**Kick-off: line-following educational robot car**

Schools want a small robot car that follows a taped line. Pupils solder its electronics, screw it together and set it up. The school then runs the cars for years and pays for repairs, so worn parts must be cheap and easy to change. We expect to sell 3,000 a year. It is a cheap product, bought in class sets.

**What it must do**
- Follow a white tape, 19 mm wide, on a dark floor, through curves down to 150 mm radius.
- Run at 0.2 to 0.3 m/s on the level, and climb a 1 in 10 ramp.
- Run for 2 hours on AA alkaline cells (IEC LR6), which schools already stock. The supply is 6 V, and the average draw 2.5 W at most.
- Fit a storage box of 135 x 115 x 70 mm inside, and weigh no more than 320 g with its cells.

**How it will be treated**
- Dry classrooms, smooth floors, some dust. It will hit table legs at full speed.
- Pupils push the cells in with a thumb, up to 40 N, while the car stands on the floor.
- A cell put in backwards must not make contact.
- Cells and wheels must change without tools.
- Pupils should see how the drive works while it runs.

**How we make it**
We are a small maker of classroom kits. Moulds must stay small and have no more than two moving sides. Anything pressed or riveted is done at our bench on hand presses; pupils have a soldering iron and screwdrivers.

The designer's answer:

**What the floor and the thumb ask**

I size for 320 g, a weight of 3.1 N. On the 1 in 10 ramp the slope takes 0.31 N. I allow another tenth of the weight for drag, so the car needs 0.62 N.

The thumb is the harder load. 40 N above the wheels is more than ten times the car's weight, and it sizes the axles, the frame and the chassis.

**Two driven wheels and a ball**

A steered front wheel would need an actuator, a linkage and a differential. Two rear wheels with a motor each steer by their difference in speed, and the nose rests on a 10 mm steel ball 72 mm ahead of the axle.

The track is 86 mm. With one wheel stopped, the nose, 100 mm ahead, follows a radius of √(43² + 100²) = 109 mm. On a 150 mm curve the axle's middle runs at √(150² − 100²) = 112 mm, so the inner wheel still turns at (112 − 43)/(112 + 43) = 0.45 of the outer one's speed. The motors therefore need only run forwards.

**Cells above the drives**

The line sensors must be near the floor at the nose, so the 62 mm board goes in front. Four cells side by side need a 59 mm holder, and the drives are 54 mm long. In a row these make 175 mm, and the box allows 135. I put the holder on top of the drives: the car becomes 121 mm long, without the chassis's tail, and 61.5 mm high.

All this stands on a plate of clear polycarbonate, 2 mm thick, which is milled and needs no mould. A laser could cut acrylic, but that is brittle round its holes and breaks with sharp edges, which could hurt a pupil. The plate's tail, 32 mm behind the axle, serves as a skid. The plate's worst case is a thumb on the cells' front ends, 34 mm ahead of the axle: 40 × 34/72, plus the nose's own weight, puts about 20 N on the ball. The lever to the drives' feet is 42 mm and the section at the lead slot 52 × 2²/6 = 35 mm³, which gives 24 MPa. That is about two fifths of polycarbonate's yield strength, before any notch effect.

**Gearing down 60 to 1**

A 130-size motor gives 0.6 mN m at 8,000 rpm. On 36 mm tyres, 0.25 m/s is 133 rpm, so I need about 60 to 1. A single-start worm would do it in one stage, but it normally locks when driven backwards, and pupils push cars along. I use four stages: 10:32, 12:38, 12:36 and 16:32, together 60.8.

At 70% efficiency each wheel gets 0.6 × 60.8 × 0.7 = 26 mN m. The ramp needs 0.62 N × 18 mm = 11 mN m, even if one wheel does all the work. Stalled, the motor gives 85 mN m at the wheel, or 85/8 = 10.6 N on the last gear's teeth. On the floor the tyre should slip long before that; a hand that holds the wheel can reach it until the motor's resettable fuse trips.

Two motors in line across the car take 2 × 36.5 = 73 mm of the 85 mm that the width limit leaves between the tyres. That leaves 6 mm a side for bearings and covers. I lay them lengthwise and accept a crown gear as the first stage. The idle gear runs free on the wheel's axle, which saves a shaft.

The gears are module 0.5. The crown and lay gears are acetal. The motor pinion and axle gear are nylon, since they are stretched over steel for life. The idle gear is nylon too, so that it runs against acetal on both sides.

**One bent sheet holds each drive**

A fully moulded gearbox would have to hold its shafts square in plastic and carry the cells as well. Instead, each drive has a channel of 1.52 mm aluminium. Its web is the gearbox's inner wall, its foot stands on the chassis, and its deck carries the holder. Two steel pins are riveted into the web and a brass bush is pressed in. With 40 N on the outermost cell, the web's weakest section, beside the motor's window, sees about 60 MPa.

The motor needs no screws. Its can lies on the edges of that window, and ribs in the gear cover press it there through a foam pad, squeezed by 0.9 mm. A saddle with 0.15 mm of play keeps its nose down in a knock. The cover is clear polycarbonate, so that part of the gearing can be seen. It is moulded, open below, and takes its place from two pegs.

**An axle that pupils pull on**

The axle is 3 mm stainless bar. Its inner end runs in the bush and its outer part in a second brass bush, inside a cap of clear polycarbonate. This bush lies loose between the cap's lip and the idle gear, since a press fit could crack the polycarbonate. A thumb on the outermost cell puts 40 × 67/86 = 31 N on one wheel, 33 N with the car's weight. The flat for the hub starts 8 mm inside the wheel's centre: 33 × 8 = 264 N mm on 2.0 mm³ is 132 MPa.

The hub is ABS. A D-shaped bore drives it and three small crush ribs hold it, at an estimated 50 N. A knurl on the axle bites into the axle gear's bore and keeps the axle in the gearbox when the wheel is pulled off.

The tyre is hollow natural rubber, stretched over the hub. It can be replaced alone.

**A ball that stays in**

An acetal cup hangs through the chassis. Its mouth is 8.6 mm wide, so the ball cannot drop out, and a domed lid bears on the ball's crown. The price is a lip only 2.2 mm above the floor.

**Cells that go in one way**

The holder is moulded in polypropylene. Blades pass through its floor to form the barbs over the cells, and two slides pierce its end walls, which is the limit for our moulds. The mouths are 13.0 mm wide, so a 14.5 mm cell snaps in. A rib beside each plus contact stands 0.6 mm proud of it: a nub reaches past the rib, a flat end does not. Springs press each cell with 2.7 N/mm × 2.44 mm = 6.6 N.

**Board and leads**

Pupils solder leaded parts on an FR4 board, on 8 mm spacers. The cells form two 3 V packs, joined in series on the board. Packs and motors have different plug families, so a pack cannot feed a motor's socket. The motor leads run under the chassis, where a cable tie holds them up, and rise through a slot behind the holder's front apron.

**From bench to classroom**

At our bench, bushes, clinch nuts and pins go into the brackets, pinions onto motors and axle gears onto axles. Then the motor, crown gear, axle, lay gear and idle gear go in from outside, and the cover, the axle's outer bush and the cap close the drive. The holder's contacts are riveted.

Then come the castor, the drives, the board, the holder, the wheels, the plugs and the cells. For repair, the wheel comes off, and three bolts and a screw open a drive. The bolts' lock nuts, behind the web, must be held with a small spanner.

**Check against the memo**

- Box: met, 132 x 101 x 61.5 mm; the skid that the thumb load calls for makes the length 100 + 32 = 132 mm.
- Mass: estimated at 285 g, of which 276 g are the drawn pieces and 9 g the leads and the board's small parts; to be weighed.
- Speed: 0.25 m/s at 8,000 rpm; a lightly loaded motor that is always on turns faster, up to 11,500 rpm or 0.25 × 11.5/8 = 0.36 m/s, which misses the target. The controller therefore pulses the motors, on for at most three quarters of the time: 0.36 × 0.75 = 0.27 m/s at 6 V, and about 0.22 m/s at 5 V. This is to be tested.
- Curves: the geometry allows 109 mm; tracking the 19 mm tape is to be tested.
- Ramp: torque met; pulsed for three quarters of the time at 5 V, a motor still gives 26 × 0.75 × 5/6 = 16 against 11 mN m. A crest rises 1.8 mm midway between ball and wheels, under 2.6 mm of clearance. The ramp's foot takes 32 × 0.1 = 3.2 mm of the 5 mm under the tail.
- Supply: met, 6 V from four cells.
- Draw: two motors at 0.2 A and 65 mA of electronics would take 2.8 W from fresh cells, and 2.3 W at 5 V, if the motors were always on. Pulsed for three quarters of the time, they take 6 × (0.4 × 0.75 + 0.065) = 2.2 W, and 1.8 W at 5 V. The average is to be tested.
- Running time: 6 Wh / 2.5 W = 2.4 h; to be tested.
- Reversed cell: a flat end stops 0.6 mm short of the contact. That is a thin margin, to be tested with the makes of cell in use.
- Thumb load: tipping is prevented by calculation. A chassis that ended 18 mm behind the axle would touch the floor at a tilt of 5/18 = 0.28. A thumb on the cells' rear ends, 43 mm above the axle, would then be 18 + 43 × 0.28 = 30 mm back and tip the car right over. The tail touches at 5/32 = 0.16: its edge is then 32 − 13 × 0.16 = 30 mm back and the thumb only 18 + 43 × 0.16 = 25 mm. The tail carries 40 × 25/30 = 33 N, 20.5 mm behind the drives' feet; on 66 × 2²/6 = 44 mm³ that is 15 MPa. It bends by about 1 mm, which costs some 2 of the 5 mm in hand. Sideways, the outermost cell's front end is 24 mm out, but the line from ball to wheel only 43 × 38/72 = 23 mm. If the car leans there, a front board nut touches the floor at 2.6/30 = 0.09, with the thumb 1 + 61 × 0.09 = 6 mm outside that line and the nut 30 mm. Elsewhere bracket and axle hold by calculation, at 60 and 132 MPa against yield strengths of at least 160 and 190 MPa; the chassis and the cap's seat are to be tested.
- Cells and wheels without tools: neither needs one by design, but the barbs' snap force and the wheels' 50 N grip are to be tested.
- Table legs: to be tested.
- Visible drive: met in part. Cover and cap are clear, but the wheel hides most of the gears from the side. A white cap would hide them even without the wheel; may pupils watch the gears with a wheel pulled off?
- Moulds: met, two slides at most; the largest moulding, the holder, is 59 x 65 x 42 mm.
- Screwdrivers only: missed; the nuts on the drives, the castor and the board need spanners of 5, 4 and 5.5 mm as well, and the cable tie's tail a cutter. May each class set include these tools? If not, the nuts must be held captive, and the tie must be a kind that needs no cutting.
- Years of use: not shown; the wear of gears, bushes and motor brushes has to be tested. Spare motors and axles must come with their gears pressed on, since schools have no press.
- Cost: not costed; the car at 3,000 a year, its moulds and the spare parts have to be priced before release.

One weak spot could hurt a pupil. The gearbox is open below, so dust and hair can get in. The caps' open undersides would overhang a chassis 60 mm wide, so it widens to 66 mm beneath them. That leaves gaps of 0.4 to 1.4 mm under covers and caps, and notches 4 mm high at the ends of the brackets' feet. Keeping pupils' hair out of the gears is therefore missed. What has to be worked out is a soft seal that fills gaps and notches, stays clear of the gears, which run 0.6 mm above the chassis, and lets the drives come off for repair.

I accept two others. The castor's lip will catch on mat edges. The car cannot back away from a table leg. A third stays open: the cover's pillars have sharp roots, where a hard knock may start a crack. These roots need a radius before release.

The model that follows has no seal for the gearboxes yet. It must have one before its release.

design.py (build123d, millimetres) builds the pieces and their assembly, and ends with product, the parts list, where each made piece names the folder of its shop programs. Its other words: bodies: what moves as one, the first standing still; joins: how the copies of a body hold; joints: a tree, each at 0 in the pose drawn; flexible: thin and springy; couples: gears, screws, belts and cables; rolls: how it runs on the floor; cables: drawn only; order: each copy with the way it comes from, and how far; show: about six seconds of the product at work; set: formed after fitting; along: threaded on before the wire is fixed; in_place: wound, tied or threaded where it sits; yearly: how many are made in a year; spec: the ratings, loads, sizes and flows of such a product; drives: what moves each axis; tolerances: datums, sizes and fits that matter, by piece. Part 1 of 2:

FILE: design.py
"""Line-following car: two geared motors, four AA cells and a sensor board on a clear chassis."""
import math
from collections import namedtuple

from build123d import *

# x runs rearward from the wheel axis, the left side is -y. In a drive, "w" runs outward from its bracket's web.

LEFT, RIGHT = -1, 1
SIDES = {"left": LEFT, "right": RIGHT}
ON_BASE = (Align.CENTER, Align.CENTER, Align.MIN)
UNDER_TOP = (Align.CENTER, Align.CENTER, Align.MAX)
DRAFT, RIB_DRAFT, SHUT_OFF = 1.0, 0.6, 3.0  # the last where a mould's halves shut on each other
M2_CLEAR, BOLT_CLEAR, M3_CLEAR = 2.4, 2.9, 3.4
LEAD_IN, COUNTERSINK = 0.3, 0.2

# Wheels
TYRE_D, TYRE_WIDTH, TYRE_Y = 36.0, 15.0, 43.0
LUGS, LUG_HEIGHT, LUG_WIDTH, LUG_SLANT = 22, 1.2, 2.5, 24.0
SHOULDER_R, TYRE_WALL, TYRE_BORE = 4.0, 2.5, 18.0
ROOM_D, ROOM_R = 27.0, 3.5  # the tyre's hollow: a bead stretches by half to leave the mandrel
HUB_D, HUB_WALL, HUB_DISH = 18.5, 1.4, 1.5
HUB_BOSS_D, HUB_HOLES, HUB_HOLE_D, HUB_HOLE_R = 6.0, 5, 2.2, 5.4
HUB_RIDGE_D, HUB_RIDGE_WIDTH = 19.7, 9.6  # lies between the tyre's beads
HUB_CORE_D, HUB_BORE_DEPTH = 2.4, 8.0  # the hub stops on the axle's end; its boss is cored beyond
HUB_PLAY = 0.04  # the D bore slips on the axle and leaves the boss unstressed
HUB_BAND = 0.035  # plus or minus, on the D bore and its ribs, which one core pin forms
GRIP_RIBS, GRIP_RIB_WIDTH, GRIP_RIB_LENGTH, GRIP_CRUSH = 3, 0.3, 2.3, 0.05  # crush ribs: the wheel goes on and off with about 50 N
AXLE_Z = TYRE_D / 2
AXLE_D, AXLE_CHAMFER = 3.0, 0.3
JOURNAL_D = 1.95  # the axle's inner end, which runs in the bush
HUB_FLAT, GEAR_FLAT, FLAT_DEPTH = 8.5, 5.0, 0.5  # lengths of the flats for the hub and for the axle gear, which stops at its flat's end
PRESS = 0.06  # interference of a nylon gear on its steel shaft

# Chassis
CHASSIS_Z, CHASSIS_T, CHASSIS_WIDTH, CHASSIS_CORNER = 5.0, 2.0, 60.0, 3.0
CHASSIS_FRONT, CHASSIS_REAR = -94.0, 32.0  # the tail is a skid, which keeps the car from tipping over backward
SILL_FRONT, SILL_FLARE, SILL_WIDTH = -15.0, 10.0, 66.0  # the chassis widens under the bearing caps, which are open below
CHASSIS_TOP = CHASSIS_Z + CHASSIS_T
LEAD_SLOT_X, LEAD_SLOT = -33.0, (14.0, 8.0)  # the motor leads come up here
TIE_X, TIE_APART, TIE_SLOT = -47.0, 7.0, (4.0, 1.6)  # a cable tie keeps them off the floor
TIE_WIDTH, TIE_T, TIE_HEAD = 2.5, 1.0, (4.5, 4.5, 3.5)

# Castor
CASTOR_X, BALL_D, BALL_PLAY = -72.0, 10.0, 0.15
CUP_D, CUP_Z, CASTOR_WALL, CASTOR_EAR_Y, CASTOR_EAR_D = 13.0, 2.2, 1.4, 11.0, 6.0
LID_Z = CHASSIS_TOP + CASTOR_WALL

# Circuit board
BOARD_FRONT, BOARD_REAR, BOARD_WIDTH, BOARD_CHAMFER, BOARD_T = -100.0, -38.0, 60.0, 10.0, 1.6
SPACER_D, SPACER_BORE, SPACER_LENGTH = 6.0, 3.2, 8.0
BOARD_Z = CHASSIS_TOP + SPACER_LENGTH
BOARD_TOP = BOARD_Z + BOARD_T
BOARD_HOLE_D = 3.2
BOARD_HOLES = [(x, side * 24.5) for x in (-89.5, -42.5) for side in (LEFT, RIGHT)]
# Two-pole plugs: JST XH for the packs and JST PH for the motors, so that neither kind mates with the other's socket
Series = namedtuple("Series", "socket wall floor pitch pin hole_d plug_top key_xs wire_room")
XH = Series(socket=(7.4, 5.8, 7.0), wall=0.8, floor=2.0, pitch=2.5, pin=0.64, hole_d=1.0, plug_top=9.8, key_xs=(-2.0, 2.0), wire_room=1.8)
PH = Series(socket=(5.9, 4.5, 6.0), wall=0.5, floor=1.5, pitch=2.0, pin=0.5, hole_d=0.75, plug_top=8.0, key_xs=(0.0,), wire_room=1.5)
PLUG_GRIP, PLUG_KEY, WIRE_ROOM_DEPTH, SOCKET_TAIL = 0.04, 0.8, 1.5, 3.0
SOCKETS = {"J1": (-51.5, 26.0, 0, PH), "J2": (-51.5, -26.0, 0, PH), "J3": (-77.0, -26.0, 0, XH), "J4": (-44.5, 16.4, 90, XH)}  # x, y, turn, series
LINK_PITCH, LINK_D, LINK_WIRE, LINK_HOLE_D = 10.16, 1.8, 0.6, 0.8
LINKS = {"R14": (-89.8, -18.6, 0), "R15": (-52.0, 15.8, 90), "R16": (-48.4, 6.0, 90)}  # x, y, turn

# Brackets
SHEET_T, BEND_R, WEB_Y = 1.52, 1.6, 10.5
WEB_FRONT, WEB_REAR, WEB_BOTTOM = -36.3, 18.0, 11.0
DECK_Z, DECK_WIDTH, BRACKET_CORNER = 45.5, 20.5, 2.0
FOOT_FRONT, FOOT_REAR, FOOT_WIDTH = -30.0, 11.5, 12.0
FOOT_XS, FOOT_W = (-23.0, 5.5), 7.0
CLINCH_D, CLINCH_SHANK, CLINCH_BODY = 4.2, 0.9, (6.3, 1.5)  # self-clinching nuts, M2 and M3 alike

# Motor: 130 can
MOTOR_D, MOTOR_FLATS, MOTOR_LENGTH, MOTOR_CAP = 20.0, 15.0, 25.0, 5.0
NOSE_D, NOSE_LENGTH, TAIL_D, TAIL_LENGTH = 6.0, 1.6, 10.0, 2.0
SHAFT_D, SHAFT_LENGTH, MOTOR_X = 2.0, 9.5, -9.5
TAG_SIDE, TAG_APART, TAG_LENGTH = 6.0, 6.0, 3.0
# The can lies on the two long edges of a window in the web, whose ends hold it lengthwise; its leads leave by the throat
SEAT_SINK, SEAT_PLAY, SEAT_THROAT = 1.0, 0.1, 10.4
MOTOR_W = MOTOR_FLATS / 2 - SEAT_SINK
SEAT_WIDTH = 2 * math.sqrt((MOTOR_D / 2) ** 2 - MOTOR_W**2)
PAD, PAD_AT, PAD_SQUEEZE = (12.0, 10.0, 3.0), (-22.0, 31.0), 0.9  # foam on the can's flat, drawn as sold
PAD_RIBS, PAD_RIB_T, PAD_RIB_PITCH = 4, 1.1, 3.0  # in the cover: they squeeze the foam and so press the can into its seat
PAD_W = MOTOR_W + MOTOR_FLATS / 2

# Gear train: motor pinion, crown gear, idle gear (free on the axle), lay gear, axle gear
MODULE, PRESSURE_ANGLE, SHIFT, BACKLASH = 0.5, 20.0, 0.3, 0.1
PINION_TEETH, CROWN_TEETH, CROWN_PINION = 10, 32, 12
IDLE_TEETH, IDLE_PINION, LAY_TEETH, LAY_PINION, AXLE_TEETH = 38, 12, 36, 16, 32
RATIO = CROWN_TEETH / PINION_TEETH * IDLE_TEETH / CROWN_PINION * LAY_TEETH / IDLE_PINION * AXLE_TEETH / LAY_PINION
CROWN_ANGLE, LAY_ANGLE = 78.5, 185.0  # where the two pins stand, seen from the axle
CROWN_APART, LAY_APART = MODULE * (IDLE_TEETH + CROWN_PINION) / 2, MODULE * (AXLE_TEETH + LAY_PINION) / 2
AXLE_AT = (0.0, AXLE_Z)
CROWN_AT = (CROWN_APART * math.cos(math.radians(CROWN_ANGLE)), AXLE_Z + CROWN_APART * math.sin(math.radians(CROWN_ANGLE)))
LAY_AT = (LAY_APART * math.cos(math.radians(LAY_ANGLE)), AXLE_Z + LAY_APART * math.sin(math.radians(LAY_ANGLE)))
MOTOR_Z = CROWN_AT[1]
PINION_LENGTH, PINION_X, PINION_HUB_D = 4.5, -7.3, 3.8  # the press stops with the hub flush with the shaft's end
CROWN_INNER, CROWN_OUTER, CROWN_TOOTH, CROWN_DISC = 7.8, 8.8, 1.0, 1.3
CROWN_TOOTH_INNER, CROWN_TOOTH_OUTER = (0.44, 1.0), (0.34, 1.44)  # width at tip and root
GEAR_FACE, LAY_FACE, GEAR_PLAY, END_PLAY, PIN_HUB_D, AXLE_HUB_D = 2.2, 1.8, 0.15, 0.15, 4.0, 5.6
AXLE_WHEEL_W, LAY_WHEEL_W, IDLE_WHEEL_W = 12.6, 15.5, 18.0
PIN_D, PIN_LENGTH, PIN_SEAT, PIN_CHAMFER = 2.0, 22.0, 2.05, 0.3
PIN_COLLAR, PIN_HEAD = (3.5, 1.6), (3.0, 0.5)  # the collar stands on the web, the head is riveted behind it
SLEEVE_D, SLEEVE_BORE, SLEEVE_LENGTH = 4.0, 2.2, 7.0
CROWN_W = PIN_COLLAR[1] + SLEEVE_LENGTH + END_PLAY
BUSH_D, BUSH_LENGTH, BUSH_SEAT, BUSH_SPIGOT, BUSH_BORE, BUSH_CHAMFER = 6.0, 4.0, 4.5, 4.53, 2.0, 0.3
AXLE_GEAR_W = BUSH_LENGTH + END_PLAY
IDLE_W = AXLE_WHEEL_W + GEAR_FACE + END_PLAY
AXLE_W = 0.5  # the journal ends short of the bush's pressed spigot
AXLE_LENGTH = TYRE_Y - TYRE_WIDTH / 2 - WEB_Y + HUB_BORE_DEPTH - AXLE_W
JOURNAL_LENGTH = AXLE_GEAR_W - AXLE_W
# A diamond knurl bites into the round half of the axle gear's bore, and so keeps the axle in the gearbox
KNURL_FROM, KNURL_LENGTH, KNURL_PITCH = JOURNAL_LENGTH + GEAR_FLAT + 0.5, 4.5, 0.4

# Gear cover and bearing cap
WALL, COVER_DEPTH, COVER_BOTTOM, COVER_EDGE = 1.2, 19.0, CHASSIS_TOP + 0.4, 2.4
COVER_FRONT, COVER_R = WEB_FRONT, 11.5  # the top rounds off about the crown gear
COVER_CORNER, BOLT_SEAT_D = 1.5 * WALL, 5.2  # half a wall is left inside; the top bolt's head keeps a flat seat in the rounded edge
COVER_TOP, COVER_REAR = MOTOR_Z + COVER_R, CROWN_AT[0] + COVER_R
BOSS_D, PILLAR_D, BOLT_HOLE_D, PILOT_D = 4.6, 5.8, 2.7, 1.8
BOLTS = [(-30.6, 14.7), (-6.5, 38.7), (14.0, 17.0)]  # the last also holds the cap
CAP_SCREW_AT, CAP_BOSS_W = (-6.8, 31.0), 12.5
PEGS, PEG_D, PEG_LENGTH, PEG_SEAT, POST_D = [(-26.8, BOLTS[0][1]), (12.2, 24.5)], 2.0, 1.3, 2.1, 3.0  # they locate the cover on the web
SADDLE_BOTTOM, SADDLE_W, SADDLE_T, SADDLE_PLAY = 26.5, 8.0, 1.3, 0.15  # keeps the motor's nose down in a knock
WINDOW_R, WINDOW_PINION_R = 10.2, 4.1
CAP_HEIGHT, CAP_FLOOR, CAP_EAR, CAP_TOP, CAP_CORNER = 3.0, 1.3, 1.6, 35.5, 2.0
CAP_BOSS_D, CAP_BOSS_HEIGHT = 7.0, 5.3
CAP_BUSH_D, CAP_BUSH_PLAY, CAP_LIP = 4.8, 0.05, 0.8  # the axle's outer bush lies between the cap's lip and the idle gear

# Battery holder: four bays for IEC R6 (AA), 13.5 to 14.5 across, with a nub 5.5 across at most and 1 high at least
CELL_D, CELL_LENGTH, CELL_NUB = 14.3, 50.3, (5.1, 1.2)
HOLDER_X, HOLDER_LENGTH, HOLDER_HEIGHT, HOLDER_WALL = -9.0, 59.0, 16.0, 1.4
PACK_Y, CELL_PITCH, BAY_R = 16.2, 15.6, 7.3
CELL_YS = [side * PACK_Y + k * CELL_PITCH / 2 for side in (LEFT, RIGHT) for k in (-1, 1)]
PLUS_ENDS = [-1, 1, -1, 1]  # which way each cell's nub points
CELL_Z = HOLDER_WALL + CELL_D / 2
HOLDER_HALF = CELL_YS[-1] + BAY_R + HOLDER_WALL
HOLDER_INSIDE = HOLDER_LENGTH / 2 - HOLDER_WALL
APRON_WIDTH, APRON_DROP = 17.6, 26.0  # the front wall runs down between the drives, before the motor leads
APRON_RIB = 7.0  # a gusset behind it
MOUTH = 13.0  # of a bay, between the barbs on its two sides
LEAF_FROM, LEAF_TO, LEAF_TOP = 8.0, 25.3, 13.6
CATCHES, CATCH_TOP = [(-14.0, -6.8), (16.5, 24.8)], 13.0  # they hold the inner cells; from and to at the barb's tip
RIB_LENGTH, RIB_T, RIB_BARB, RIB_TAPER = 32.0, CELL_PITCH - 2 * BAY_R, (7.5, 12.5), 2.5  # a barbed rib stands between the two cells of a pack
CRADLE_XS, CRADLE_HEIGHT, CRADLE_T, DIVIDER_HEIGHT = (-5.0, 5.0), 4.4, 1.0, 8.0
HOLDER_SCREW_XS = (-19.0, 19.0)
# A guard beside each plus contact lets a nub reach it and holds a flat end off; its ramp pushes the cell onto its spring
GUARD_SIDE, GUARD_T, GUARD_PROUD, GUARD_TOP, RAMP_ANGLE = 3.6, 1.2, 0.6, 15.4, 30.0
# Each lead has a hole of its own, and each tag's tail lies between a barrier and a rest, so that it cannot turn
LEAD_Z, LEAD_APART, LEAD_HOLE_D = 3.2, 4.8, 1.3
BARRIER, TAIL_REST, TAG_PLAY = (4.0, 6.0), (1.2, 1.0, 2.6), 0.1  # depth, top; depth, width, distance from the lead
STRIP_T, STRIP_D, STRIP_HOLE_D, TAIL_WIDTH, TAIL_HOLE_D = 0.3, 7.0, 2.6, 3.0, 0.8
EYELET_D, EYELET_BORE, EYELET_ROLL = 2.5, 1.7, (3.8, 0.5)
BUTTON_HEAD, SPRING_HEAD = (5.8, 1.2), (4.0, 0.5)  # the plus contact's cone, and the flat head that rivets a spring's eye
SPRING_BASE_D, SPRING_TOP_D, SPRING_WIRE, SPRING_COILS, SPRING_FREE = 7.0, 5.6, 0.6, 2.5, 6.5  # 2.7 N/mm, 6.6 N on the cell
CONTACT_X = HOLDER_INSIDE - 0.02 - STRIP_T
SPRING_FITTED = 2 * CONTACT_X - BUTTON_HEAD[1] - CELL_LENGTH
WIRE_D = 1.2


def slope(angle):
    return math.tan(math.radians(angle))


def polar(radius, angle):
    return (radius * math.cos(angle), radius * math.sin(angle))


def gear_outline(teeth, pinion):
    """Involute teeth with one tooth on +X. Pinions are shifted out and have short tips; wheels are shifted in."""
    shift, alpha = (SHIFT if pinion else -SHIFT), math.radians(PRESSURE_ANGLE)
    pitch = MODULE * teeth / 2
    base, root = pitch * math.cos(alpha), pitch + MODULE * (shift - 1.25)
    tip = pitch + MODULE * (shift + (0.85 if pinion else 1))
    thickness = MODULE * (math.pi / 2 + 2 * shift * math.tan(alpha)) - BACKLASH / 2
    involute = lambda angle: math.tan(angle) - angle
    half = lambda r: thickness / (2 * pitch) + involute(alpha) - involute(math.acos(min(base / r, 1)))
    foot = base if base > root + 0.1 else root
    flank = (foot, (3 * foot + 2 * tip) / 5, tip)
    step = 2 * math.pi / teeth
    with BuildSketch() as outline:
        with BuildLine():
            for a in (k * step for k in range(teeth)):
                for way in (-1, 1):
                    ThreePointArc(*[polar(r, a + way * half(r)) for r in flank])
                    if foot > root:
                        Line(polar(root, a + way * half(foot)), polar(foot, a + way * half(foot)))
                ThreePointArc(polar(tip, a - half(tip)), polar(tip, a), polar(tip, a + half(tip)))
                ThreePointArc(polar(root, a + half(foot)), polar(root, a + step / 2), polar(root, a + step - half(foot)))
        make_face()
    return outline.sketch


def bore(diameter, start, end, lead=LEAD_IN):
    """A bore along Z with a lead-in at its lower end."""
    with BuildPart() as hole:
        with Locations((0, 0, start)):
            Cylinder(diameter / 2, end - start, align=ON_BASE)
            Cone(diameter / 2 + lead, diameter / 2, lead, align=ON_BASE)
    return hole.part


def d_section(diameter):
    """The outline of the axle where it has a flat, drawn out to that diameter."""
    with BuildSketch() as section:
        Circle(diameter / 2)
        split(bisect_by=Plane.YZ.offset(diameter / 2 - FLAT_DEPTH), keep=Keep.BOTTOM)
    return section.sketch


def handed(part, side):
    """A drive's piece for that side: the right one is the left one's mirror image."""
    return part if side == LEFT else mirror(part, Plane.XZ)


# ---------------------------------------------------------------- chassis and castor

FOOT_HOLES = [(x, side * (WEB_Y + FOOT_W)) for x in FOOT_XS for side in (LEFT, RIGHT)]
CASTOR_HOLES = [(CASTOR_X, side * CASTOR_EAR_Y) for side in (LEFT, RIGHT)]


def make_chassis():
    edge = [(CHASSIS_FRONT, CHASSIS_WIDTH / 2), (SILL_FRONT - SILL_FLARE, CHASSIS_WIDTH / 2), (SILL_FRONT, SILL_WIDTH / 2), (CHASSIS_REAR, SILL_WIDTH / 2)]
    with BuildPart() as chassis:
        with BuildSketch() as outline:
            Polygon(*[(x, -y) for x, y in edge], *reversed(edge), align=None)
            fillet(outline.vertices(), CHASSIS_CORNER)
            with Locations(*BOARD_HOLES, *FOOT_HOLES):
                Circle(M3_CLEAR / 2, mode=Mode.SUBTRACT)
            with Locations(*CASTOR_HOLES):
                Circle(M2_CLEAR / 2, mode=Mode.SUBTRACT)
            with Locations((CASTOR_X, 0)):
                Circle(CUP_D / 2 + BALL_PLAY, mode=Mode.SUBTRACT)
            with Locations((LEAD_SLOT_X, 0)):
                SlotOverall(*LEAD_SLOT, mode=Mode.SUBTRACT)
            with Locations((TIE_X, 0)), GridLocations(0, TIE_APART, 1, 2):
                SlotOverall(*TIE_SLOT, mode=Mode.SUBTRACT)
        extrude(amount=CHASSIS_T)
    return chassis.part


def castor_flange():
    with BuildSketch() as flange:
        Circle(CUP_D / 2 + CASTOR_WALL)
        SlotCenterToCenter(2 * CASTOR_EAR_Y, CASTOR_EAR_D, rotation=90)
        with GridLocations(0, 2 * CASTOR_EAR_Y, 1, 2):
            Circle(M2_CLEAR / 2, mode=Mode.SUBTRACT)
    return flange.sketch


def make_castor_cup():
    """Hangs through the chassis; its lip keeps the ball from dropping out."""
    room = BALL_D / 2 + BALL_PLAY
    with BuildPart() as cup:
        with BuildSketch(Plane.XY.offset(CHASSIS_TOP)):
            Circle(CUP_D / 2)
        extrude(amount=CUP_Z - CHASSIS_TOP, taper=DRAFT)
        chamfer(cup.edges().sort_by(Axis.Z)[0], 0.8)
        extrude(Plane.XY.offset(CHASSIS_TOP) * castor_flange(), CASTOR_WALL)
        with BuildSketch(Plane.XZ):
            with BuildLine():
                mouth = (math.sqrt(room**2 - (BALL_D / 2 - CUP_Z) ** 2), CUP_Z)
                RadiusArc(mouth, (room, BALL_D / 2), -room)
                Polyline((room, BALL_D / 2), (room + (LID_Z - BALL_D / 2) * slope(DRAFT), LID_Z), (0, LID_Z), (0, CUP_Z), mouth)
            make_face()
        revolve(axis=Axis.Z, mode=Mode.SUBTRACT)
    return cup.part


def make_castor_lid():
    """Its dome bears on the crown of the ball."""
    room = BALL_D / 2 + BALL_PLAY
    with BuildPart() as lid:
        with Locations((0, 0, BALL_D - room - LID_Z)):
            Sphere(room + CASTOR_WALL)
        split(bisect_by=Plane.XY)
        extrude(castor_flange(), CASTOR_WALL)
        with Locations((0, 0, BALL_D - room - LID_Z)):
            Sphere(room, mode=Mode.SUBTRACT)
    return lid.part


def make_board():
    with BuildPart() as board:
        with BuildSketch() as outline:
            with Locations(((BOARD_FRONT + BOARD_REAR) / 2, 0)):
                Rectangle(BOARD_REAR - BOARD_FRONT, BOARD_WIDTH)
            chamfer(outline.vertices().group_by(Axis.X)[0], BOARD_CHAMFER)
            with Locations(*BOARD_HOLES):
                Circle(BOARD_HOLE_D / 2, mode=Mode.SUBTRACT)
            for x, y, turn, series in SOCKETS.values():
                with Locations(Location((x, y), turn)), GridLocations(series.pitch, 0, 2, 1):
                    Circle(series.hole_d / 2, mode=Mode.SUBTRACT)
            with Locations(*[Location((x, y), turn) for x, y, turn in LINKS.values()]), GridLocations(LINK_PITCH, 0, 2, 1):
                Circle(LINK_HOLE_D / 2, mode=Mode.SUBTRACT)
        extrude(amount=BOARD_T)
    return board.part


# ---------------------------------------------------------------- drives (X rearward, Y up, Z outward on the left one)

DECK_HOLES = [(HOLDER_X + x, PACK_Y - WEB_Y) for x in HOLDER_SCREW_XS]


def motor_seat():
    """The window in the web that the can lies in, open to the front by its throat."""
    with BuildSketch() as seat:
        with Locations((MOTOR_X - MOTOR_LENGTH / 2, MOTOR_Z)):
            Rectangle(MOTOR_LENGTH + 2 * SEAT_PLAY, SEAT_WIDTH)
            Rectangle(MOTOR_LENGTH, SEAT_THROAT, align=(Align.MAX, Align.CENTER))
    return seat.sketch


def make_bracket(side):
    """A channel: the web is the gearbox's inner wall, the foot stands on the chassis, the deck carries the cells."""
    outer = BEND_R + SHEET_T
    with BuildPart() as bracket:
        with BuildSketch(Plane.YZ.offset(WEB_FRONT)) as section:
            Polygon((CHASSIS_TOP, FOOT_WIDTH), (CHASSIS_TOP, -SHEET_T), (DECK_Z, -SHEET_T), (DECK_Z, DECK_WIDTH), (DECK_Z - SHEET_T, DECK_WIDTH),
                    (DECK_Z - SHEET_T, 0), (CHASSIS_TOP + SHEET_T, 0), (CHASSIS_TOP + SHEET_T, FOOT_WIDTH), align=None)
            fillet(section.vertices().group_by(Axis.Y)[0], outer)
            fillet([v for v in section.vertices() if abs(v.Y) < 1e-6 and CHASSIS_TOP + 1 < v.X < DECK_Z - 1], BEND_R)
        extrude(amount=WEB_REAR - WEB_FRONT)
        with BuildSketch(Plane.XY.offset(-SHEET_T)):
            with Locations((FOOT_FRONT, WEB_BOTTOM)):
                Rectangle(FOOT_FRONT - WEB_FRONT, WEB_BOTTOM, align=(Align.MAX, Align.MAX))
            with Locations((FOOT_REAR, WEB_BOTTOM)):
                Rectangle(WEB_REAR - FOOT_REAR, WEB_BOTTOM, align=(Align.MIN, Align.MAX))
            add(motor_seat())
            with Locations(*BOLTS):
                Circle(BOLT_CLEAR / 2)
        extrude(amount=SHEET_T + FOOT_WIDTH, mode=Mode.SUBTRACT)
        for places, size in (((CROWN_AT, LAY_AT), PIN_SEAT), ((AXLE_AT,), BUSH_SEAT), (PEGS, PEG_SEAT)):
            with Locations(*places):
                CounterSinkHole(size / 2, size / 2 + COUNTERSINK, SHEET_T, counter_sink_angle=90)
        fillet([e for e in bracket.edges().filter_by(Axis.Y) if abs(e.length - SHEET_T) < 1e-6 and e.center().Z > FOOT_WIDTH - 1], BRACKET_CORNER)
        with Locations(*[Pos(x, CHASSIS_TOP, FOOT_W) * Rot(90, 0, 0) for x in FOOT_XS]):
            Cylinder(CLINCH_D / 2, 2 * SHEET_T, mode=Mode.SUBTRACT)
        with Locations(*[Pos(x, DECK_Z, w) * Rot(90, 0, 0) for x, w in DECK_HOLES]):
            Cylinder(CLINCH_D / 2, 2 * SHEET_T, mode=Mode.SUBTRACT)
    return handed(bracket.part, side)


def cover_body(inset=0.0):
    """The cover's drafted outside, or the room within it, which is open below. The mould shuts along that open edge, so it leans."""
    bottom, radius = COVER_BOTTOM - 2 * inset, COVER_R - inset
    with BuildPart() as body:
        with BuildSketch() as outline:
            Polygon((COVER_FRONT + inset, bottom), (COVER_REAR - inset, bottom), (COVER_REAR - inset, COVER_TOP - inset), (COVER_FRONT + inset, COVER_TOP - inset), align=None)
            fillet(outline.vertices().group_by(Axis.X)[-1].sort_by(Axis.Y)[-1], radius)
        extrude(amount=COVER_DEPTH - inset, taper=DRAFT)
        fillet(body.edges().group_by(Axis.Z)[-1].sort_by(Axis.X)[0], COVER_EDGE - inset)
        fillet(body.edges().group_by(Axis.Z)[-1].sort_by(Axis.Y)[-1], COVER_CORNER - inset)
        if not inset:
            split(bisect_by=Plane((0, COVER_BOTTOM, 0), z_dir=(0, 1, -slope(SHUT_OFF))))
            with BuildSketch():
                for at, diameter in zip(BOLTS[1:], (BOLT_SEAT_D, PILLAR_D)):
                    with Locations(at):
                        Circle(diameter / 2 + COVER_DEPTH * slope(DRAFT))
            extrude(amount=COVER_DEPTH, taper=DRAFT)
    return body.part


def gear_window():
    """The room of the idle wheel and the crown's pinion, open below."""
    with BuildSketch() as window:
        with Locations(AXLE_AT):
            Circle(WINDOW_R)
            Rectangle(2 * WINDOW_R, AXLE_Z, align=(Align.CENTER, Align.MAX))
        with Locations(CROWN_AT):
            Circle(WINDOW_PINION_R)
            Rectangle(2 * WINDOW_PINION_R, WINDOW_PINION_R, align=(Align.CENTER, Align.MAX))
    return window.sketch


def motor_slot(diameter, x, length):
    """A drafted slot, open toward the web, whose round end holds a boss of the motor."""
    radius = diameter / 2 + SADDLE_PLAY
    mouth = radius + MOTOR_W * slope(SHUT_OFF)
    with BuildPart() as slot:
        with BuildSketch(Plane.YZ.offset(x)):
            with Locations((MOTOR_Z, MOTOR_W)):
                with BuildLine(mode=Mode.PRIVATE) as edge:
                    ThreePointArc((radius, 0), (0, radius), (-radius, 0))
                    Polyline((-radius, 0), (-mouth, -MOTOR_W), (mouth, -MOTOR_W), (radius, 0))
                add(Face(edge.wire()))
        extrude(amount=length)
    return slot.part


def make_gear_cover(side):
    ceiling = COVER_DEPTH - WALL
    inside = Plane.XY.offset(ceiling)
    with BuildPart() as cover:
        add(cover_body())
        add(cover_body(WALL), mode=Mode.SUBTRACT)
        with BuildSketch(inside):  # pillars for the three bolts, posts for the two pegs
            with Locations(*BOLTS):
                Circle(PILLAR_D / 2 - 0.1)
            with Locations(BOLTS[0]):
                Rectangle(BOLTS[0][0] - COVER_FRONT - WALL * 0.8, WALL + 0.2, align=(Align.MAX, Align.CENTER))
                Rectangle(PEGS[0][0] - BOLTS[0][0], POST_D, align=(Align.MIN, Align.CENTER))
            with Locations(*PEGS):
                Circle(POST_D / 2)
        extrude(amount=-ceiling, taper=RIB_DRAFT)
        add(cover_body(), mode=Mode.INTERSECT)
        with Locations(*PEGS):
            Cylinder(PEG_D / 2, PEG_LENGTH, align=UNDER_TOP)
        chamfer(cover.edges().group_by(Axis.Z)[0], LEAD_IN)
        with BuildSketch(inside):  # saddle for the motor's nose
            with Locations((MOTOR_X + SEAT_PLAY, SADDLE_BOTTOM)):
                Rectangle(SADDLE_T, COVER_TOP - WALL / 2 - SADDLE_BOTTOM, align=(Align.MIN, Align.MIN))
        extrude(amount=SADDLE_W - ceiling, taper=RIB_DRAFT)
        with BuildSketch(inside):  # ribs over the motor's pad
            with Locations(PAD_AT), GridLocations(PAD_RIB_PITCH, 0, PAD_RIBS, 1):
                Rectangle(PAD_RIB_T, PAD[1] - PAD_RIB_T)
        extrude(amount=PAD_W + PAD[2] - PAD_SQUEEZE - ceiling, taper=RIB_DRAFT)
        with BuildSketch(inside):  # boss for the cap's screw
            with Locations(CAP_SCREW_AT):
                Circle(BOSS_D / 2)
        extrude(amount=CAP_BOSS_W - ceiling, taper=RIB_DRAFT)
        add(motor_slot(NOSE_D, MOTOR_X, SADDLE_T + 2 * SEAT_PLAY), mode=Mode.SUBTRACT)
        add(motor_slot(TAIL_D, COVER_FRONT, 2 * WALL), mode=Mode.SUBTRACT)
        extrude(inside * gear_window(), WALL, mode=Mode.SUBTRACT)
        with BuildSketch(Plane.XY.offset(COVER_DEPTH)):
            with Locations(*BOLTS):
                Circle(BOLT_HOLE_D / 2)
        extrude(amount=-COVER_DEPTH, taper=-RIB_DRAFT, mode=Mode.SUBTRACT)
        with Locations((*CAP_SCREW_AT, COVER_DEPTH)):
            Cylinder(PILOT_D / 2, COVER_DEPTH - CAP_BOSS_W, align=UNDER_TOP, mode=Mode.SUBTRACT)
        add(Pos(LAY_AT) * bore(PIN_D + 2 * GEAR_PLAY, ceiling, COVER_DEPTH, COUNTERSINK), mode=Mode.SUBTRACT)
    return handed(cover.part, side)


def cap_body():
    """The bearing cap before it is hollowed."""
    half = WINDOW_R + WALL
    with BuildPart() as body:
        with BuildSketch() as outline:
            Polygon((-half, COVER_BOTTOM), (half, COVER_BOTTOM), (half, AXLE_Z + WINDOW_R / 2), (CROWN_AT[0] + WINDOW_PINION_R, CAP_TOP), (-half, CAP_TOP), align=None)
            fillet([v for v in outline.vertices() if v.Y > AXLE_Z], CAP_CORNER)
            with Locations(LAY_AT):
                Circle(BOSS_D / 2)
        extrude(amount=CAP_HEIGHT)
    return body.part


CAP_POCKET, CAP_THRUST = CAP_HEIGHT - CAP_FLOOR, IDLE_WHEEL_W + GEAR_FACE + END_PLAY - COVER_DEPTH


def cap_bores():
    """The seat of the axle's bush, the axle's way out through the lip, and the seats of the two pins, each with its lead-in."""
    return [Pos(AXLE_AT) * bore(CAP_BUSH_D + CAP_BUSH_PLAY, CAP_POCKET, CAP_BOSS_HEIGHT - CAP_LIP),
            Pos(AXLE_AT) * bore(AXLE_D + 3 * GEAR_PLAY, CAP_BOSS_HEIGHT - CAP_LIP, CAP_BOSS_HEIGHT, COUNTERSINK), Pos(CROWN_AT) * bore(PIN_D + GEAR_PLAY, CAP_POCKET, CAP_HEIGHT),
            Pos(LAY_AT) * bore(PIN_D + GEAR_PLAY, 0, CAP_HEIGHT, COUNTERSINK)]


def make_bearing_cap(side):
    """Carries the axle's outer bearing, and is located by the ends of both gear pins."""
    with BuildPart() as cap:
        add(cap_body())
        with Locations(BOLTS[-1]):
            Cylinder(PILLAR_D / 2 + 0.1, CAP_EAR, align=ON_BASE)
        with Locations((*BOLTS[-1], CAP_EAR)):
            Cylinder(PILLAR_D / 2 - 0.2, CAP_HEIGHT, align=ON_BASE, mode=Mode.SUBTRACT)
        extrude(gear_window(), CAP_POCKET, mode=Mode.SUBTRACT)
        with Locations((*AXLE_AT, CAP_HEIGHT)):
            Cylinder(CAP_BOSS_D / 2, CAP_BOSS_HEIGHT - CAP_HEIGHT, align=ON_BASE)
        add(cap_bores(), mode=Mode.SUBTRACT)
        with BuildSketch():
            with Locations(CAP_SCREW_AT):
                Circle(M2_CLEAR / 2)
            with Locations(BOLTS[-1]):
                Circle(BOLT_CLEAR / 2)
        extrude(amount=CAP_BOSS_HEIGHT, mode=Mode.SUBTRACT)
    return handed(cap.part, side)


def make_cap_bush():
    """The axle's outer bearing, which also takes the idle gear's thrust."""
    length = CAP_BOSS_HEIGHT - CAP_LIP - CAP_THRUST
    with BuildPart() as bush:
        Cylinder(CAP_BUSH_D / 2, length, align=ON_BASE)
        add(bore(AXLE_D + GEAR_PLAY - CAP_BUSH_PLAY, 0, length, COUNTERSINK), mode=Mode.SUBTRACT)
    return bush.part


def make_motor_pinion():
    length = MOTOR_X + SHAFT_LENGTH - PINION_X
    with BuildPart() as pinion:
        extrude(gear_outline(PINION_TEETH, True), PINION_LENGTH)
        Cylinder(PINION_HUB_D / 2, length, align=ON_BASE)
        add(bore(SHAFT_D - PRESS, 0, length), mode=Mode.SUBTRACT)
    return pinion.part


def make_crown_gear():
    """Face teeth for the motor's pinion, and a short pinion on a long neck for the idle gear."""
    back, length = CROWN_TOOTH + CROWN_DISC, IDLE_WHEEL_W + GEAR_FACE - CROWN_W
    neck, hub = IDLE_WHEEL_W - CROWN_W - 1, COVER_DEPTH + CAP_HEIGHT - CAP_FLOOR - END_PLAY - CROWN_W
    with BuildPart(mode=Mode.PRIVATE) as tooth:
        for radius, (tip, root) in ((CROWN_INNER, CROWN_TOOTH_INNER), (CROWN_OUTER, CROWN_TOOTH_OUTER)):
            with BuildSketch(Plane.YZ.offset(radius)):
                Polygon((-tip / 2, 0), (tip / 2, 0), (root / 2, CROWN_TOOTH), (-root / 2, CROWN_TOOTH), align=None)
        loft()
    with BuildPart() as crown:
        with Locations((0, 0, CROWN_TOOTH)):
            Cylinder(CROWN_OUTER + 0.1, CROWN_DISC, align=ON_BASE)
        with PolarLocations(0, CROWN_TEETH):
            add(tooth.part)
        Cylinder(PIN_HUB_D / 2, CROWN_TOOTH, align=ON_BASE)
        with BuildSketch(Plane.XY.offset(neck)):
            Circle(MODULE * (CROWN_PINION / 2 + 1 + SHIFT))
        extrude(amount=back - neck, taper=-RIB_DRAFT)
        extrude(Plane.XY.offset(neck) * gear_outline(CROWN_PINION, True), length - neck)
        Cylinder(PIN_HUB_D / 2, hub, align=ON_BASE)
        add(bore(PIN_D + GEAR_PLAY, 0, hub), mode=Mode.SUBTRACT)
    return crown.part


def make_idle_gear():
    """Turns freely on the axle."""
    wheel = IDLE_WHEEL_W - IDLE_W
    with BuildPart() as gear:
        extrude(gear_outline(IDLE_PINION, True), wheel)
        extrude(Plane.XY.offset(wheel) * gear_outline(IDLE_TEETH, False), GEAR_FACE)
        add(bore(AXLE_D + GEAR_PLAY, 0, wheel + GEAR_FACE), mode=Mode.SUBTRACT)
    return gear.part


def make_lay_gear():
    pinion, wheel = AXLE_WHEEL_W - CROWN_W, LAY_WHEEL_W - CROWN_W
    length = COVER_DEPTH - WALL - END_PLAY - CROWN_W
    with BuildPart() as gear:
        Cylinder(PIN_HUB_D / 2, length, align=ON_BASE)
        extrude(Plane.XY.offset(pinion) * gear_outline(LAY_PINION, True), wheel - pinion)
        extrude(Plane.XY.offset(wheel) * gear_outline(LAY_TEETH, False), LAY_FACE)
        add(bore(PIN_D + GEAR_PLAY, 0, length), mode=Mode.SUBTRACT)
    return gear.part


def axle_gear_bore():
    """Round with a lead-in from the wheel's face, then a D whose step stops on the end of the axle's flat."""
    length, radius = AXLE_WHEEL_W + GEAR_FACE - AXLE_GEAR_W, (AXLE_D - PRESS) / 2
    with BuildPart() as hole:
        extrude(d_section(AXLE_D - PRESS), GEAR_FLAT)
        with Locations((0, 0, length)):
            Cylinder(radius, length - GEAR_FLAT, align=UNDER_TOP)
            Cone(radius, radius + LEAD_IN, LEAD_IN, align=UNDER_TOP)
    return hole.part


def make_axle_gear():
    wheel = AXLE_WHEEL_W - AXLE_GEAR_W
    with BuildPart() as gear:
        with BuildSketch(Plane.XY.offset(wheel)):
            Circle(AXLE_HUB_D / 2)
        extrude(amount=-wheel, taper=RIB_DRAFT)
        extrude(Plane.XY.offset(wheel) * gear_outline(AXLE_TEETH, False), GEAR_FACE)
        add(axle_gear_bore(), mode=Mode.SUBTRACT)
    return gear.part


def gear_pin_blank(tail):
    """The pin as it is headed, with a plain tail under its collar."""
    with BuildPart() as pin:
        Cylinder(PIN_D / 2, PIN_LENGTH, align=ON_BASE)
        Cylinder(PIN_D / 2, tail, align=UNDER_TOP)
        chamfer(pin.edges().sort_by(Axis.Z)[-1], PIN_CHAMFER)
        Cylinder(PIN_COLLAR[0] / 2, PIN_COLLAR[1], align=ON_BASE)
        fillet(pin.edges().filter_by(GeomType.CIRCLE).group_by(SortBy.RADIUS)[-1], 0.2)
    return pin.part


def make_gear_pin():
    """As riveted: the head draws the collar square onto the web."""
    with BuildPart() as pin:
        add(gear_pin_blank(SHEET_T))
        with Locations((0, 0, -SHEET_T)):
            Cylinder(PIN_HEAD[0] / 2, PIN_HEAD[1], align=UNDER_TOP)
        fillet(pin.edges().sort_by(Axis.Z)[0], 0.3)
    return pin.part


def make_axle_bush():
    with BuildPart() as bush:
        Cylinder(BUSH_D / 2, BUSH_LENGTH, align=ON_BASE)
        Cylinder(BUSH_SPIGOT / 2, SHEET_T + BUSH_CHAMFER, align=UNDER_TOP)
        chamfer([bush.edges().filter_by(GeomType.CIRCLE).sort_by(Axis.Z)[k] for k in (0, -1)], BUSH_CHAMFER)
        with Locations((0, 0, BUSH_LENGTH)):
            CounterSinkHole(BUSH_BORE / 2, BUSH_BORE / 2 + COUNTERSINK, counter_sink_angle=90)
    return bush.part


def make_axle():
    """Only the knurl under the axle gear stands above the bar, so the idle gear and the cap slide on and off."""
    with BuildPart() as axle:
        Cylinder(JOURNAL_D / 2, JOURNAL_LENGTH, align=ON_BASE)
        with Locations((0, 0, JOURNAL_LENGTH)):
            Cylinder(AXLE_D / 2, AXLE_LENGTH - JOURNAL_LENGTH, align=ON_BASE)
        chamfer(axle.edges().filter_by(GeomType.CIRCLE).group_by(SortBy.RADIUS)[-1], AXLE_CHAMFER)
        chamfer(axle.edges().sort_by(Axis.Z)[0], COUNTERSINK)
        for start, length in ((JOURNAL_LENGTH, GEAR_FLAT), (AXLE_LENGTH - HUB_FLAT, HUB_FLAT)):
            with Locations((AXLE_D / 2 - FLAT_DEPTH, 0, start)):
                Box(AXLE_D, AXLE_D, length, align=(Align.MIN, Align.CENTER, Align.MIN), mode=Mode.SUBTRACT)
    return axle.part


# ---------------------------------------------------------------- wheels (Z outward, 0 in the middle of the tread)

def hub_body():
    """The hub before it is hollowed: two drafted seats for the beads, and the ridge between them."""
    seat, ridge, end, step, lead = HUB_D / 2, HUB_RIDGE_D / 2, TYRE_WIDTH / 2, HUB_RIDGE_WIDTH / 2, 0.3
    draft = slope(DRAFT)
    with BuildPart() as body:
        with BuildSketch(Plane.XZ):
            Polygon((0, 0), (ridge, 0), (ridge - step * draft, step - lead), (ridge - step * draft - lead, step), (seat, step),
                    (seat - (end - step) * draft, end - lead), (seat - lead, end), (0, end), align=None)
            mirror(about=Plane.XZ)
        revolve(axis=Axis.Z)
    return body.part


def make_wheel_hub():
    end = TYRE_WIDTH / 2
    web = end - HUB_DISH - HUB_WALL
    with BuildPart() as hub:
        add(hub_body())
        with BuildSketch(Plane.XY.offset(-end)):
            Circle(HUB_D / 2 - HUB_WALL)
            Circle(HUB_BOSS_D / 2 - 0.2, mode=Mode.SUBTRACT)
        extrude(amount=end + web, taper=DRAFT, mode=Mode.SUBTRACT)
        with BuildSketch(Plane.XY.offset(end)):
            Circle(HUB_D / 2 - HUB_WALL)
            Circle(HUB_BOSS_D / 2 - 0.6, mode=Mode.SUBTRACT)
        extrude(amount=-HUB_DISH, taper=20, mode=Mode.SUBTRACT)
        with Locations((0, 0, web)), PolarLocations(HUB_HOLE_R, HUB_HOLES):
            Cylinder(HUB_HOLE_D / 2, HUB_WALL, align=ON_BASE, mode=Mode.SUBTRACT)
        with BuildSketch(Plane.XY.offset(end)):
            Circle(HUB_CORE_D / 2)
        extrude(amount=HUB_BORE_DEPTH + HUB_WALL - TYRE_WIDTH, taper=DRAFT, mode=Mode.SUBTRACT)
        extrude(Plane.XY.offset(-end) * d_section(AXLE_D + HUB_PLAY), HUB_BORE_DEPTH, mode=Mode.SUBTRACT)
        chamfer([e for e in hub.edges().group_by(Axis.Z)[0] if math.hypot((e @ 0.5).X, (e @ 0.5).Y) < AXLE_D / 2 + HUB_PLAY], LEAD_IN)
        with BuildSketch(Plane.XY.offset(HUB_BORE_DEPTH - end)):  # crush ribs at the bore's floor, the first on the flat
            with PolarLocations(0, GRIP_RIBS):
                Rectangle(HUB_BOSS_D / 3, GRIP_RIB_WIDTH, align=(Align.MIN, Align.CENTER))
            add(d_section(AXLE_D - 2 * GRIP_CRUSH), mode=Mode.SUBTRACT)
        extrude(amount=-GRIP_RIB_LENGTH)
    return hub.part


def tyre_ring(radius, width, shoulder, inner):
    with BuildPart() as ring:
        with BuildSketch(Plane.XZ) as section:
            with Locations((inner, 0)):
                Rectangle(radius - inner, width, align=(Align.MIN, Align.CENTER))
            fillet(section.vertices().group_by(Axis.X)[-1], shoulder)
        revolve(axis=Axis.Z)
    return ring.part


def tyre_room():
    return tyre_ring(ROOM_D / 2, TYRE_WIDTH - 2 * TYRE_WALL, ROOM_R, 0)


def make_tyre():
    """A hollow tyre with two staggered rows of slanted lugs."""
    reach = TYRE_WIDTH / 2 + 0.5
    with BuildPart(mode=Mode.PRIVATE) as lug:
        with BuildSketch(Plane.YZ.offset(TYRE_D / 2 - LUG_HEIGHT - TYRE_WALL + 0.1)):
            lean = reach * slope(LUG_SLANT)
            Polygon((-LUG_WIDTH / 2 + lean / 2, 0), (LUG_WIDTH / 2 + lean / 2, 0), (LUG_WIDTH / 2 - lean / 2, reach), (-LUG_WIDTH / 2 - lean / 2, reach), align=None)
        extrude(amount=TYRE_D / 4)
        add(tyre_ring(TYRE_D / 2, TYRE_WIDTH - 0.4, SHOULDER_R - 1, TYRE_BORE / 2), mode=Mode.INTERSECT)
    with BuildPart() as tyre:
        add(tyre_ring(TYRE_D / 2 - LUG_HEIGHT, TYRE_WIDTH, SHOULDER_R, TYRE_BORE / 2))
        with PolarLocations(0, LUGS):
            add(lug.part)
        with PolarLocations(0, LUGS, start_angle=180 / LUGS):
            add(mirror(lug.part, Plane.XY, mode=Mode.PRIVATE))
        add(tyre_room(), mode=Mode.SUBTRACT)
    return tyre.part


# ---------------------------------------------------------------- battery holder

def holder_body():
    """The holder's outside: widest at the cells' axes, where the mould parts."""
    with BuildPart() as body:
        with BuildSketch(Plane.XY.offset(CELL_Z)):
            RectangleRounded(HOLDER_LENGTH, 2 * HOLDER_HALF, 2)
        extrude(amount=-CELL_Z, taper=RIB_DRAFT)
        with BuildSketch(Plane.XY.offset(CELL_Z)):
            RectangleRounded(HOLDER_LENGTH, 2 * HOLDER_HALF, 2)
        extrude(amount=HOLDER_HEIGHT - CELL_Z, taper=RIB_DRAFT)
        with BuildSketch(Plane.YZ) as end:
            with Locations((0, HOLDER_HEIGHT / 2)):
                Rectangle(2 * HOLDER_HALF + 0.2, HOLDER_HEIGHT)
            fillet(end.vertices().group_by(Axis.Y)[-1], HOLDER_HEIGHT - CELL_Z)
            fillet(end.vertices().group_by(Axis.Y)[0], HOLDER_WALL)
        extrude(amount=HOLDER_LENGTH, both=True, mode=Mode.INTERSECT)
    return body.part


def holder_room():
    with BuildPart() as room:
        with BuildSketch(Plane.XY.offset(HOLDER_WALL)):
            narrow = (CELL_Z - HOLDER_WALL) * slope(RIB_DRAFT)
            RectangleRounded(2 * (HOLDER_INSIDE - narrow), 2 * (HOLDER_HALF - HOLDER_WALL - narrow), 0.6)
        extrude(amount=HOLDER_HEIGHT, taper=-RIB_DRAFT)
    return room.part


def on_leaves(part):
    """A feature of one spring leaf, on all four."""
    pair = [part, mirror(part, Plane.YZ, mode=Mode.PRIVATE)]
    return pair + [mirror(one, Plane.XZ, mode=Mode.PRIVATE) for one in pair]


BAY_Y = CELL_YS[-1] + BAY_R
BARB_Y = CELL_YS[-1] + MOUTH / 2
BARB_Z = CELL_Z + math.sqrt(BAY_R**2 - (BARB_Y - CELL_YS[-1]) ** 2)


def on_catches(part):
    """A feature drawn at the outer side of a pack, put at the inner side of both."""
    inner = mirror(part, Plane.XZ.offset(-PACK_Y), mode=Mode.PRIVATE)
    return [inner, inner.rotate(Axis.Z, 180)]


def on_ribs(part):
    """A feature drawn at the outer side of a pack, put on both sides and at both ends of each pack's rib."""
    inner = Pos(0, -CELL_PITCH) * part
    return on_leaves(inner) + on_leaves(mirror(inner, Plane.XZ.offset(-PACK_Y), mode=Mode.PRIVATE))


def barb(start, end, foot, top, thickness=HOLDER_WALL, draft=0.2):
    """A wall that curls over the cell and has a lead-in on top."""
    back = BAY_Y + thickness
    with BuildPart() as wall:
        with BuildSketch(Plane.YZ.offset(start)):
            with BuildLine():
                RadiusArc((BAY_Y, CELL_Z), (BARB_Y, BARB_Z), -BAY_R)
                Polyline((BARB_Y, BARB_Z), (BARB_Y + 0.5, top), (back - draft, top), (back, foot), (BAY_Y, foot), (BAY_Y, CELL_Z))
            make_face()
        extrude(amount=end - start)
    return wall.part


def barb_span(start, end):
    """The length that a barb's window takes up, from start to end at the barb's tip. Its ends lean, since the mould shuts there."""
    flare, narrow = BARB_Z * slope(SHUT_OFF), (HOLDER_HEIGHT - BARB_Z) * slope(SHUT_OFF)
    with BuildPart() as span:
        with BuildSketch(Plane.XZ):
            Polygon((start - flare, 0), (end + flare, 0), (end - narrow, HOLDER_HEIGHT), (start + narrow, HOLDER_HEIGHT), align=None)
        extrude(amount=-2 * HOLDER_HALF)
    return span.part


def catch(start, end):
    """A barb that stands free on the floor, and tapers with its window."""
    with BuildPart() as wall:
        add(barb(start - 1, end + 1, HOLDER_WALL, CATCH_TOP))
        add(barb_span(start, end), mode=Mode.INTERSECT)
    return wall.part


def barb_window(start, end, behind=0.0):
    """The room under a barb, open through the floor so that the mould can form it; below the cell's waist it may reach on behind."""
    with BuildPart() as window:
        with BuildSketch(Plane.YZ.offset(start - 1)):
            with BuildLine():
                RadiusArc((BAY_Y, CELL_Z), (BARB_Y, BARB_Z), -BAY_R)
                Polyline((BARB_Y, BARB_Z), (BARB_Y - 2, 0), (BAY_Y + CELL_Z * slope(RIB_DRAFT), 0), (BAY_Y, CELL_Z))
            make_face()
            if behind:
                with Locations((BAY_Y, 0)):
                    Rectangle(behind, CELL_Z - 2, align=(Align.MIN, Align.MIN))
        extrude(amount=end - start + 2)
        add(barb_span(start, end), mode=Mode.INTERSECT)
    return window.part


def barb_windows():
    return on_leaves(barb_window(LEAF_FROM, LEAF_TO)) + on_ribs(barb_window(*RIB_BARB, RIB_T / 2)) + [one for span in CATCHES for one in on_catches(barb_window(*span))]


TAIL_RUN, TAIL_DROP = (CELL_PITCH - LEAD_APART) / 2, CELL_Z - LEAD_Z
TAG_TAIL = math.hypot(TAIL_RUN, TAIL_DROP)
LEAD_YS = [side * PACK_Y + k * LEAD_APART / 2 for side in (LEFT, RIGHT) for k in (-1, 1)]


def plus_guard():
    """A rib on the rear wall with a ramp on top."""
    face = CONTACT_X - BUTTON_HEAD[1] - GUARD_PROUD
    foot = face - (CELL_Z - HOLDER_WALL) * slope(RIB_DRAFT)
    with BuildPart() as guard:
        with BuildSketch(Plane.XY.offset(HOLDER_WALL)):
            with Locations((foot, 0)):
                Rectangle(HOLDER_INSIDE + HOLDER_WALL / 2 - foot, GUARD_T, align=(Align.MIN, Align.CENTER))
        extrude(amount=GUARD_TOP - HOLDER_WALL, taper=RIB_DRAFT)
        split(bisect_by=Plane((HOLDER_INSIDE, 0, GUARD_TOP - 0.4), z_dir=(-1, 0, slope(RAMP_ANGLE))), keep=Keep.BOTTOM)
    return guard.part


def tag_seats():
    """On the front wall, about the middle of a pack: the barrier between its two tags, and a rest under each tail."""
    (barrier, barrier_top), (rest, rest_width, rest_at) = BARRIER, TAIL_REST
    wall = Plane.YZ.offset(-HOLDER_INSIDE)
    with BuildPart() as seats:
        with BuildSketch(wall):
            with Locations((LEAD_APART / 2 + rest_at, HOLDER_WALL)):
                Rectangle(rest_width, LEAD_Z, align=(Align.CENTER, Align.MIN))
            SlotCenterPoint(((LEAD_APART + CELL_PITCH) / 4, (LEAD_Z + CELL_Z) / 2), (LEAD_APART / 2, LEAD_Z), TAIL_WIDTH + 2 * TAG_PLAY, mode=Mode.SUBTRACT)
            mirror(about=Plane.YZ)
        extrude(amount=rest)
        with BuildSketch(Plane.XY.offset(HOLDER_WALL)):
            with Locations((-HOLDER_INSIDE - HOLDER_WALL / 2, 0)):
                Rectangle(barrier + HOLDER_WALL / 2, LEAD_APART - TAIL_WIDTH - 2 * TAG_PLAY, align=(Align.MIN, Align.CENTER))
        extrude(amount=barrier_top - HOLDER_WALL, taper=RIB_DRAFT)
    return seats.part


def apron():
    """The front wall below the floor, and its gusset."""
    front = CELL_Z * slope(RIB_DRAFT) - HOLDER_LENGTH / 2
    with BuildPart() as wall:
        with BuildSketch():
            with Locations((front + HOLDER_WALL / 2, 0)):
                Rectangle(APRON_RIB + HOLDER_WALL / 2, HOLDER_WALL, align=(Align.MIN, Align.CENTER))
        extrude(amount=-APRON_DROP, taper=RIB_DRAFT)
        split(bisect_by=Plane((front + HOLDER_WALL + APRON_RIB, 0, 0), z_dir=(APRON_DROP, 0, -APRON_RIB)), keep=Keep.BOTTOM)
        with BuildSketch():
            with Locations((front, 0)):
                Rectangle(HOLDER_WALL, APRON_WIDTH, align=(Align.MIN, Align.CENTER))
        extrude(amount=-APRON_DROP, taper=RIB_DRAFT)
    return wall.part


def end_holes(end):
    """What is pierced through the front (-1) or the rear (1) wall."""
    with BuildSketch() as holes:
        with Locations(*[(y, CELL_Z) for y in CELL_YS]):
            Circle(STRIP_HOLE_D / 2)
        if end < 0:
            with Locations(*[(y, LEAD_Z) for y in LEAD_YS]):
                Circle(LEAD_HOLE_D / 2)
    return holes.sketch

def make_battery_holder():
    with BuildPart(mode=Mode.PRIVATE) as gaps:  # finger notch and the two slits that free the leaves
        with BuildSketch(Plane.XZ):
            flare = (HOLDER_HEIGHT - CELL_Z) * slope(5)
            Polygon((flare - LEAF_FROM, CELL_Z), (LEAF_FROM - flare, CELL_Z), (LEAF_FROM, HOLDER_HEIGHT), (-LEAF_FROM, HOLDER_HEIGHT), align=None)
            slit = Polygon((LEAF_TO + flare, CELL_Z), (HOLDER_INSIDE - 0.7, CELL_Z), (HOLDER_INSIDE - 0.5, HOLDER_HEIGHT), (LEAF_TO, HOLDER_HEIGHT), align=None)
            mirror(slit, Plane.YZ)
        extrude(amount=HOLDER_HALF + 1, both=True)
    with BuildPart(mode=Mode.PRIVATE) as leaf:
        add(barb(LEAF_FROM, LEAF_TO, CELL_Z - 1, LEAF_TOP))
        add(holder_body(), mode=Mode.INTERSECT)
    with BuildPart(mode=Mode.PRIVATE) as cradles:
        with BuildSketch(Plane.XY.offset(HOLDER_WALL)):
            with Locations(*[(x, 0) for x in CRADLE_XS]):
                Rectangle(CRADLE_T, 2 * BAY_Y + 0.4)
        extrude(amount=CRADLE_HEIGHT - HOLDER_WALL)
        with BuildSketch(Plane.YZ):
            with Locations(*[(y, CELL_Z - 0.02) for y in CELL_YS]):
                Circle(CELL_D / 2 + 0.1)
        extrude(amount=HOLDER_LENGTH, both=True, mode=Mode.SUBTRACT)
    with BuildPart(mode=Mode.PRIVATE) as rib:  # thinnest between the cells' waists, and stiffened by a thicker root
        with BuildSketch(Plane.XY.offset(CELL_Z)) as waist:
            Rectangle(RIB_LENGTH - 2 * (CELL_Z - HOLDER_WALL) * slope(RIB_TAPER), RIB_T)
        extrude(amount=HOLDER_WALL - CELL_Z, taper=-RIB_TAPER)
        extrude(waist.sketch, CATCH_TOP - CELL_Z, taper=RIB_DRAFT)
    with BuildPart() as holder:
        add(holder_body())
        add(holder_room(), mode=Mode.SUBTRACT)
        add(gaps.part, mode=Mode.SUBTRACT)
        add(on_leaves(leaf.part))
        for span in CATCHES:
            add(on_catches(catch(*span)))
        add(cradles.part)
        with Locations((0, -PACK_Y), (0, PACK_Y)):
            add([rib.part, tag_seats()])
        add(on_ribs(barb(*RIB_BARB, CELL_Z - 1, CATCH_TOP, RIB_T / 2, 0)))
        for y, end in zip(CELL_YS, PLUS_ENDS):  # each guard stands on the side away from its pack's middle
            with Locations(Location((0, y + end * (GUARD_SIDE + GUARD_T / 2)), 90 - 90 * end)):
                add(plus_guard())
        add(apron())
        with BuildSketch(Plane.XY.offset(HOLDER_WALL)):  # parts the two packs
            Rectangle(CRADLE_XS[1] - CRADLE_XS[0], HOLDER_WALL)
        extrude(amount=DIVIDER_HEIGHT - HOLDER_WALL, taper=RIB_DRAFT)
        add(barb_windows(), mode=Mode.SUBTRACT)
        for end in (-1, 1):
            extrude(Plane.YZ.offset(end * (HOLDER_INSIDE - 0.2)) * end_holes(end), end * 2 * HOLDER_WALL, mode=Mode.SUBTRACT)
        with Locations(*[(x, side * PACK_Y) for x in HOLDER_SCREW_XS for side in (LEFT, RIGHT)]):
            Cylinder(M2_CLEAR / 2, HOLDER_WALL, align=ON_BASE, mode=Mode.SUBTRACT)
    return holder.part


def make_terminal_tag():
    """Its lead comes through the wall and is soldered in the tail's eye, so that a pull only draws the tail against the wall."""
    with BuildPart() as tag:
        with BuildSketch() as blank:
            Circle(STRIP_D / 2)
            with Locations((TAG_TAIL / 2, 0)):
                SlotCenterToCenter(TAG_TAIL, TAIL_WIDTH)
            fillet([v for v in blank.vertices() if 0 < v.X < STRIP_D / 2], 0.5)
            Circle(STRIP_HOLE_D / 2, mode=Mode.SUBTRACT)
            with Locations((TAG_TAIL, 0)):
                Circle(TAIL_HOLE_D / 2, mode=Mode.SUBTRACT)
        extrude(amount=STRIP_T)
    return tag.part


def make_link_strip():
    with BuildPart() as strip:
        with BuildSketch():
            SlotCenterToCenter(CELL_PITCH, STRIP_D)
            with GridLocations(CELL_PITCH, 0, 2, 1):
                Circle(STRIP_HOLE_D / 2, mode=Mode.SUBTRACT)
        extrude(amount=STRIP_T)
    return strip.part


# ---------------------------------------------------------------- bought parts

def make_cell_spring():
    """As fitted: a flat eye for the rivet, a spiral out to the base turn, the cone, and a flat turn under the cell."""
    low, high = SPRING_WIRE / 2, SPRING_FITTED - SPRING_WIRE / 2
    eye, base, top = (STRIP_HOLE_D + SPRING_WIRE) / 2, (SPRING_BASE_D - SPRING_WIRE) / 2, (SPRING_TOP_D - SPRING_WIRE) / 2
    stages = [(0.75, eye, low), (0.5, base, low), (0.5, base, low), (SPRING_COILS, top, high), (0.5, top, high)]  # turns, radius and height at their end
    points, turn, radius, height = [(eye, 0, low)], 0, eye, low
    for turns, to_radius, to_height in stages:
        steps = round(24 * turns)
        for k in range(1, steps + 1):
            share = (1 - math.cos(math.pi * k / steps)) / 2
            points.append((*polar(radius + (to_radius - radius) * share, 2 * math.pi * (turn + turns * k / steps)), height + (to_height - height) * k / steps))
        turn, radius, height = turn + turns, to_radius, to_height
    with BuildPart() as spring:
        with BuildLine() as wire:
            Spline(*points)
        with BuildSketch(Plane(wire.line @ 0, z_dir=wire.line % 0)):
            Circle(SPRING_WIRE / 2)
        sweep()
    return spring.part


def eyelet(head, under):
    """As set over a contact, the wall and whatever lies under its head: the tail is rolled over outside."""
    grip = HOLDER_LENGTH / 2 - CONTACT_X + under
    with BuildPart() as rivet:
        Cylinder(head[0] / 2, head[1], align=ON_BASE)
        Cylinder(EYELET_D / 2, grip, align=UNDER_TOP)
        with Locations((0, 0, -grip)):
            Cylinder(EYELET_ROLL[0] / 2, EYELET_ROLL[1], align=UNDER_TOP)
        fillet(rivet.edges().sort_by(Axis.Z)[0], 0.4)
        Hole(EYELET_BORE / 2)
    return rivet.part
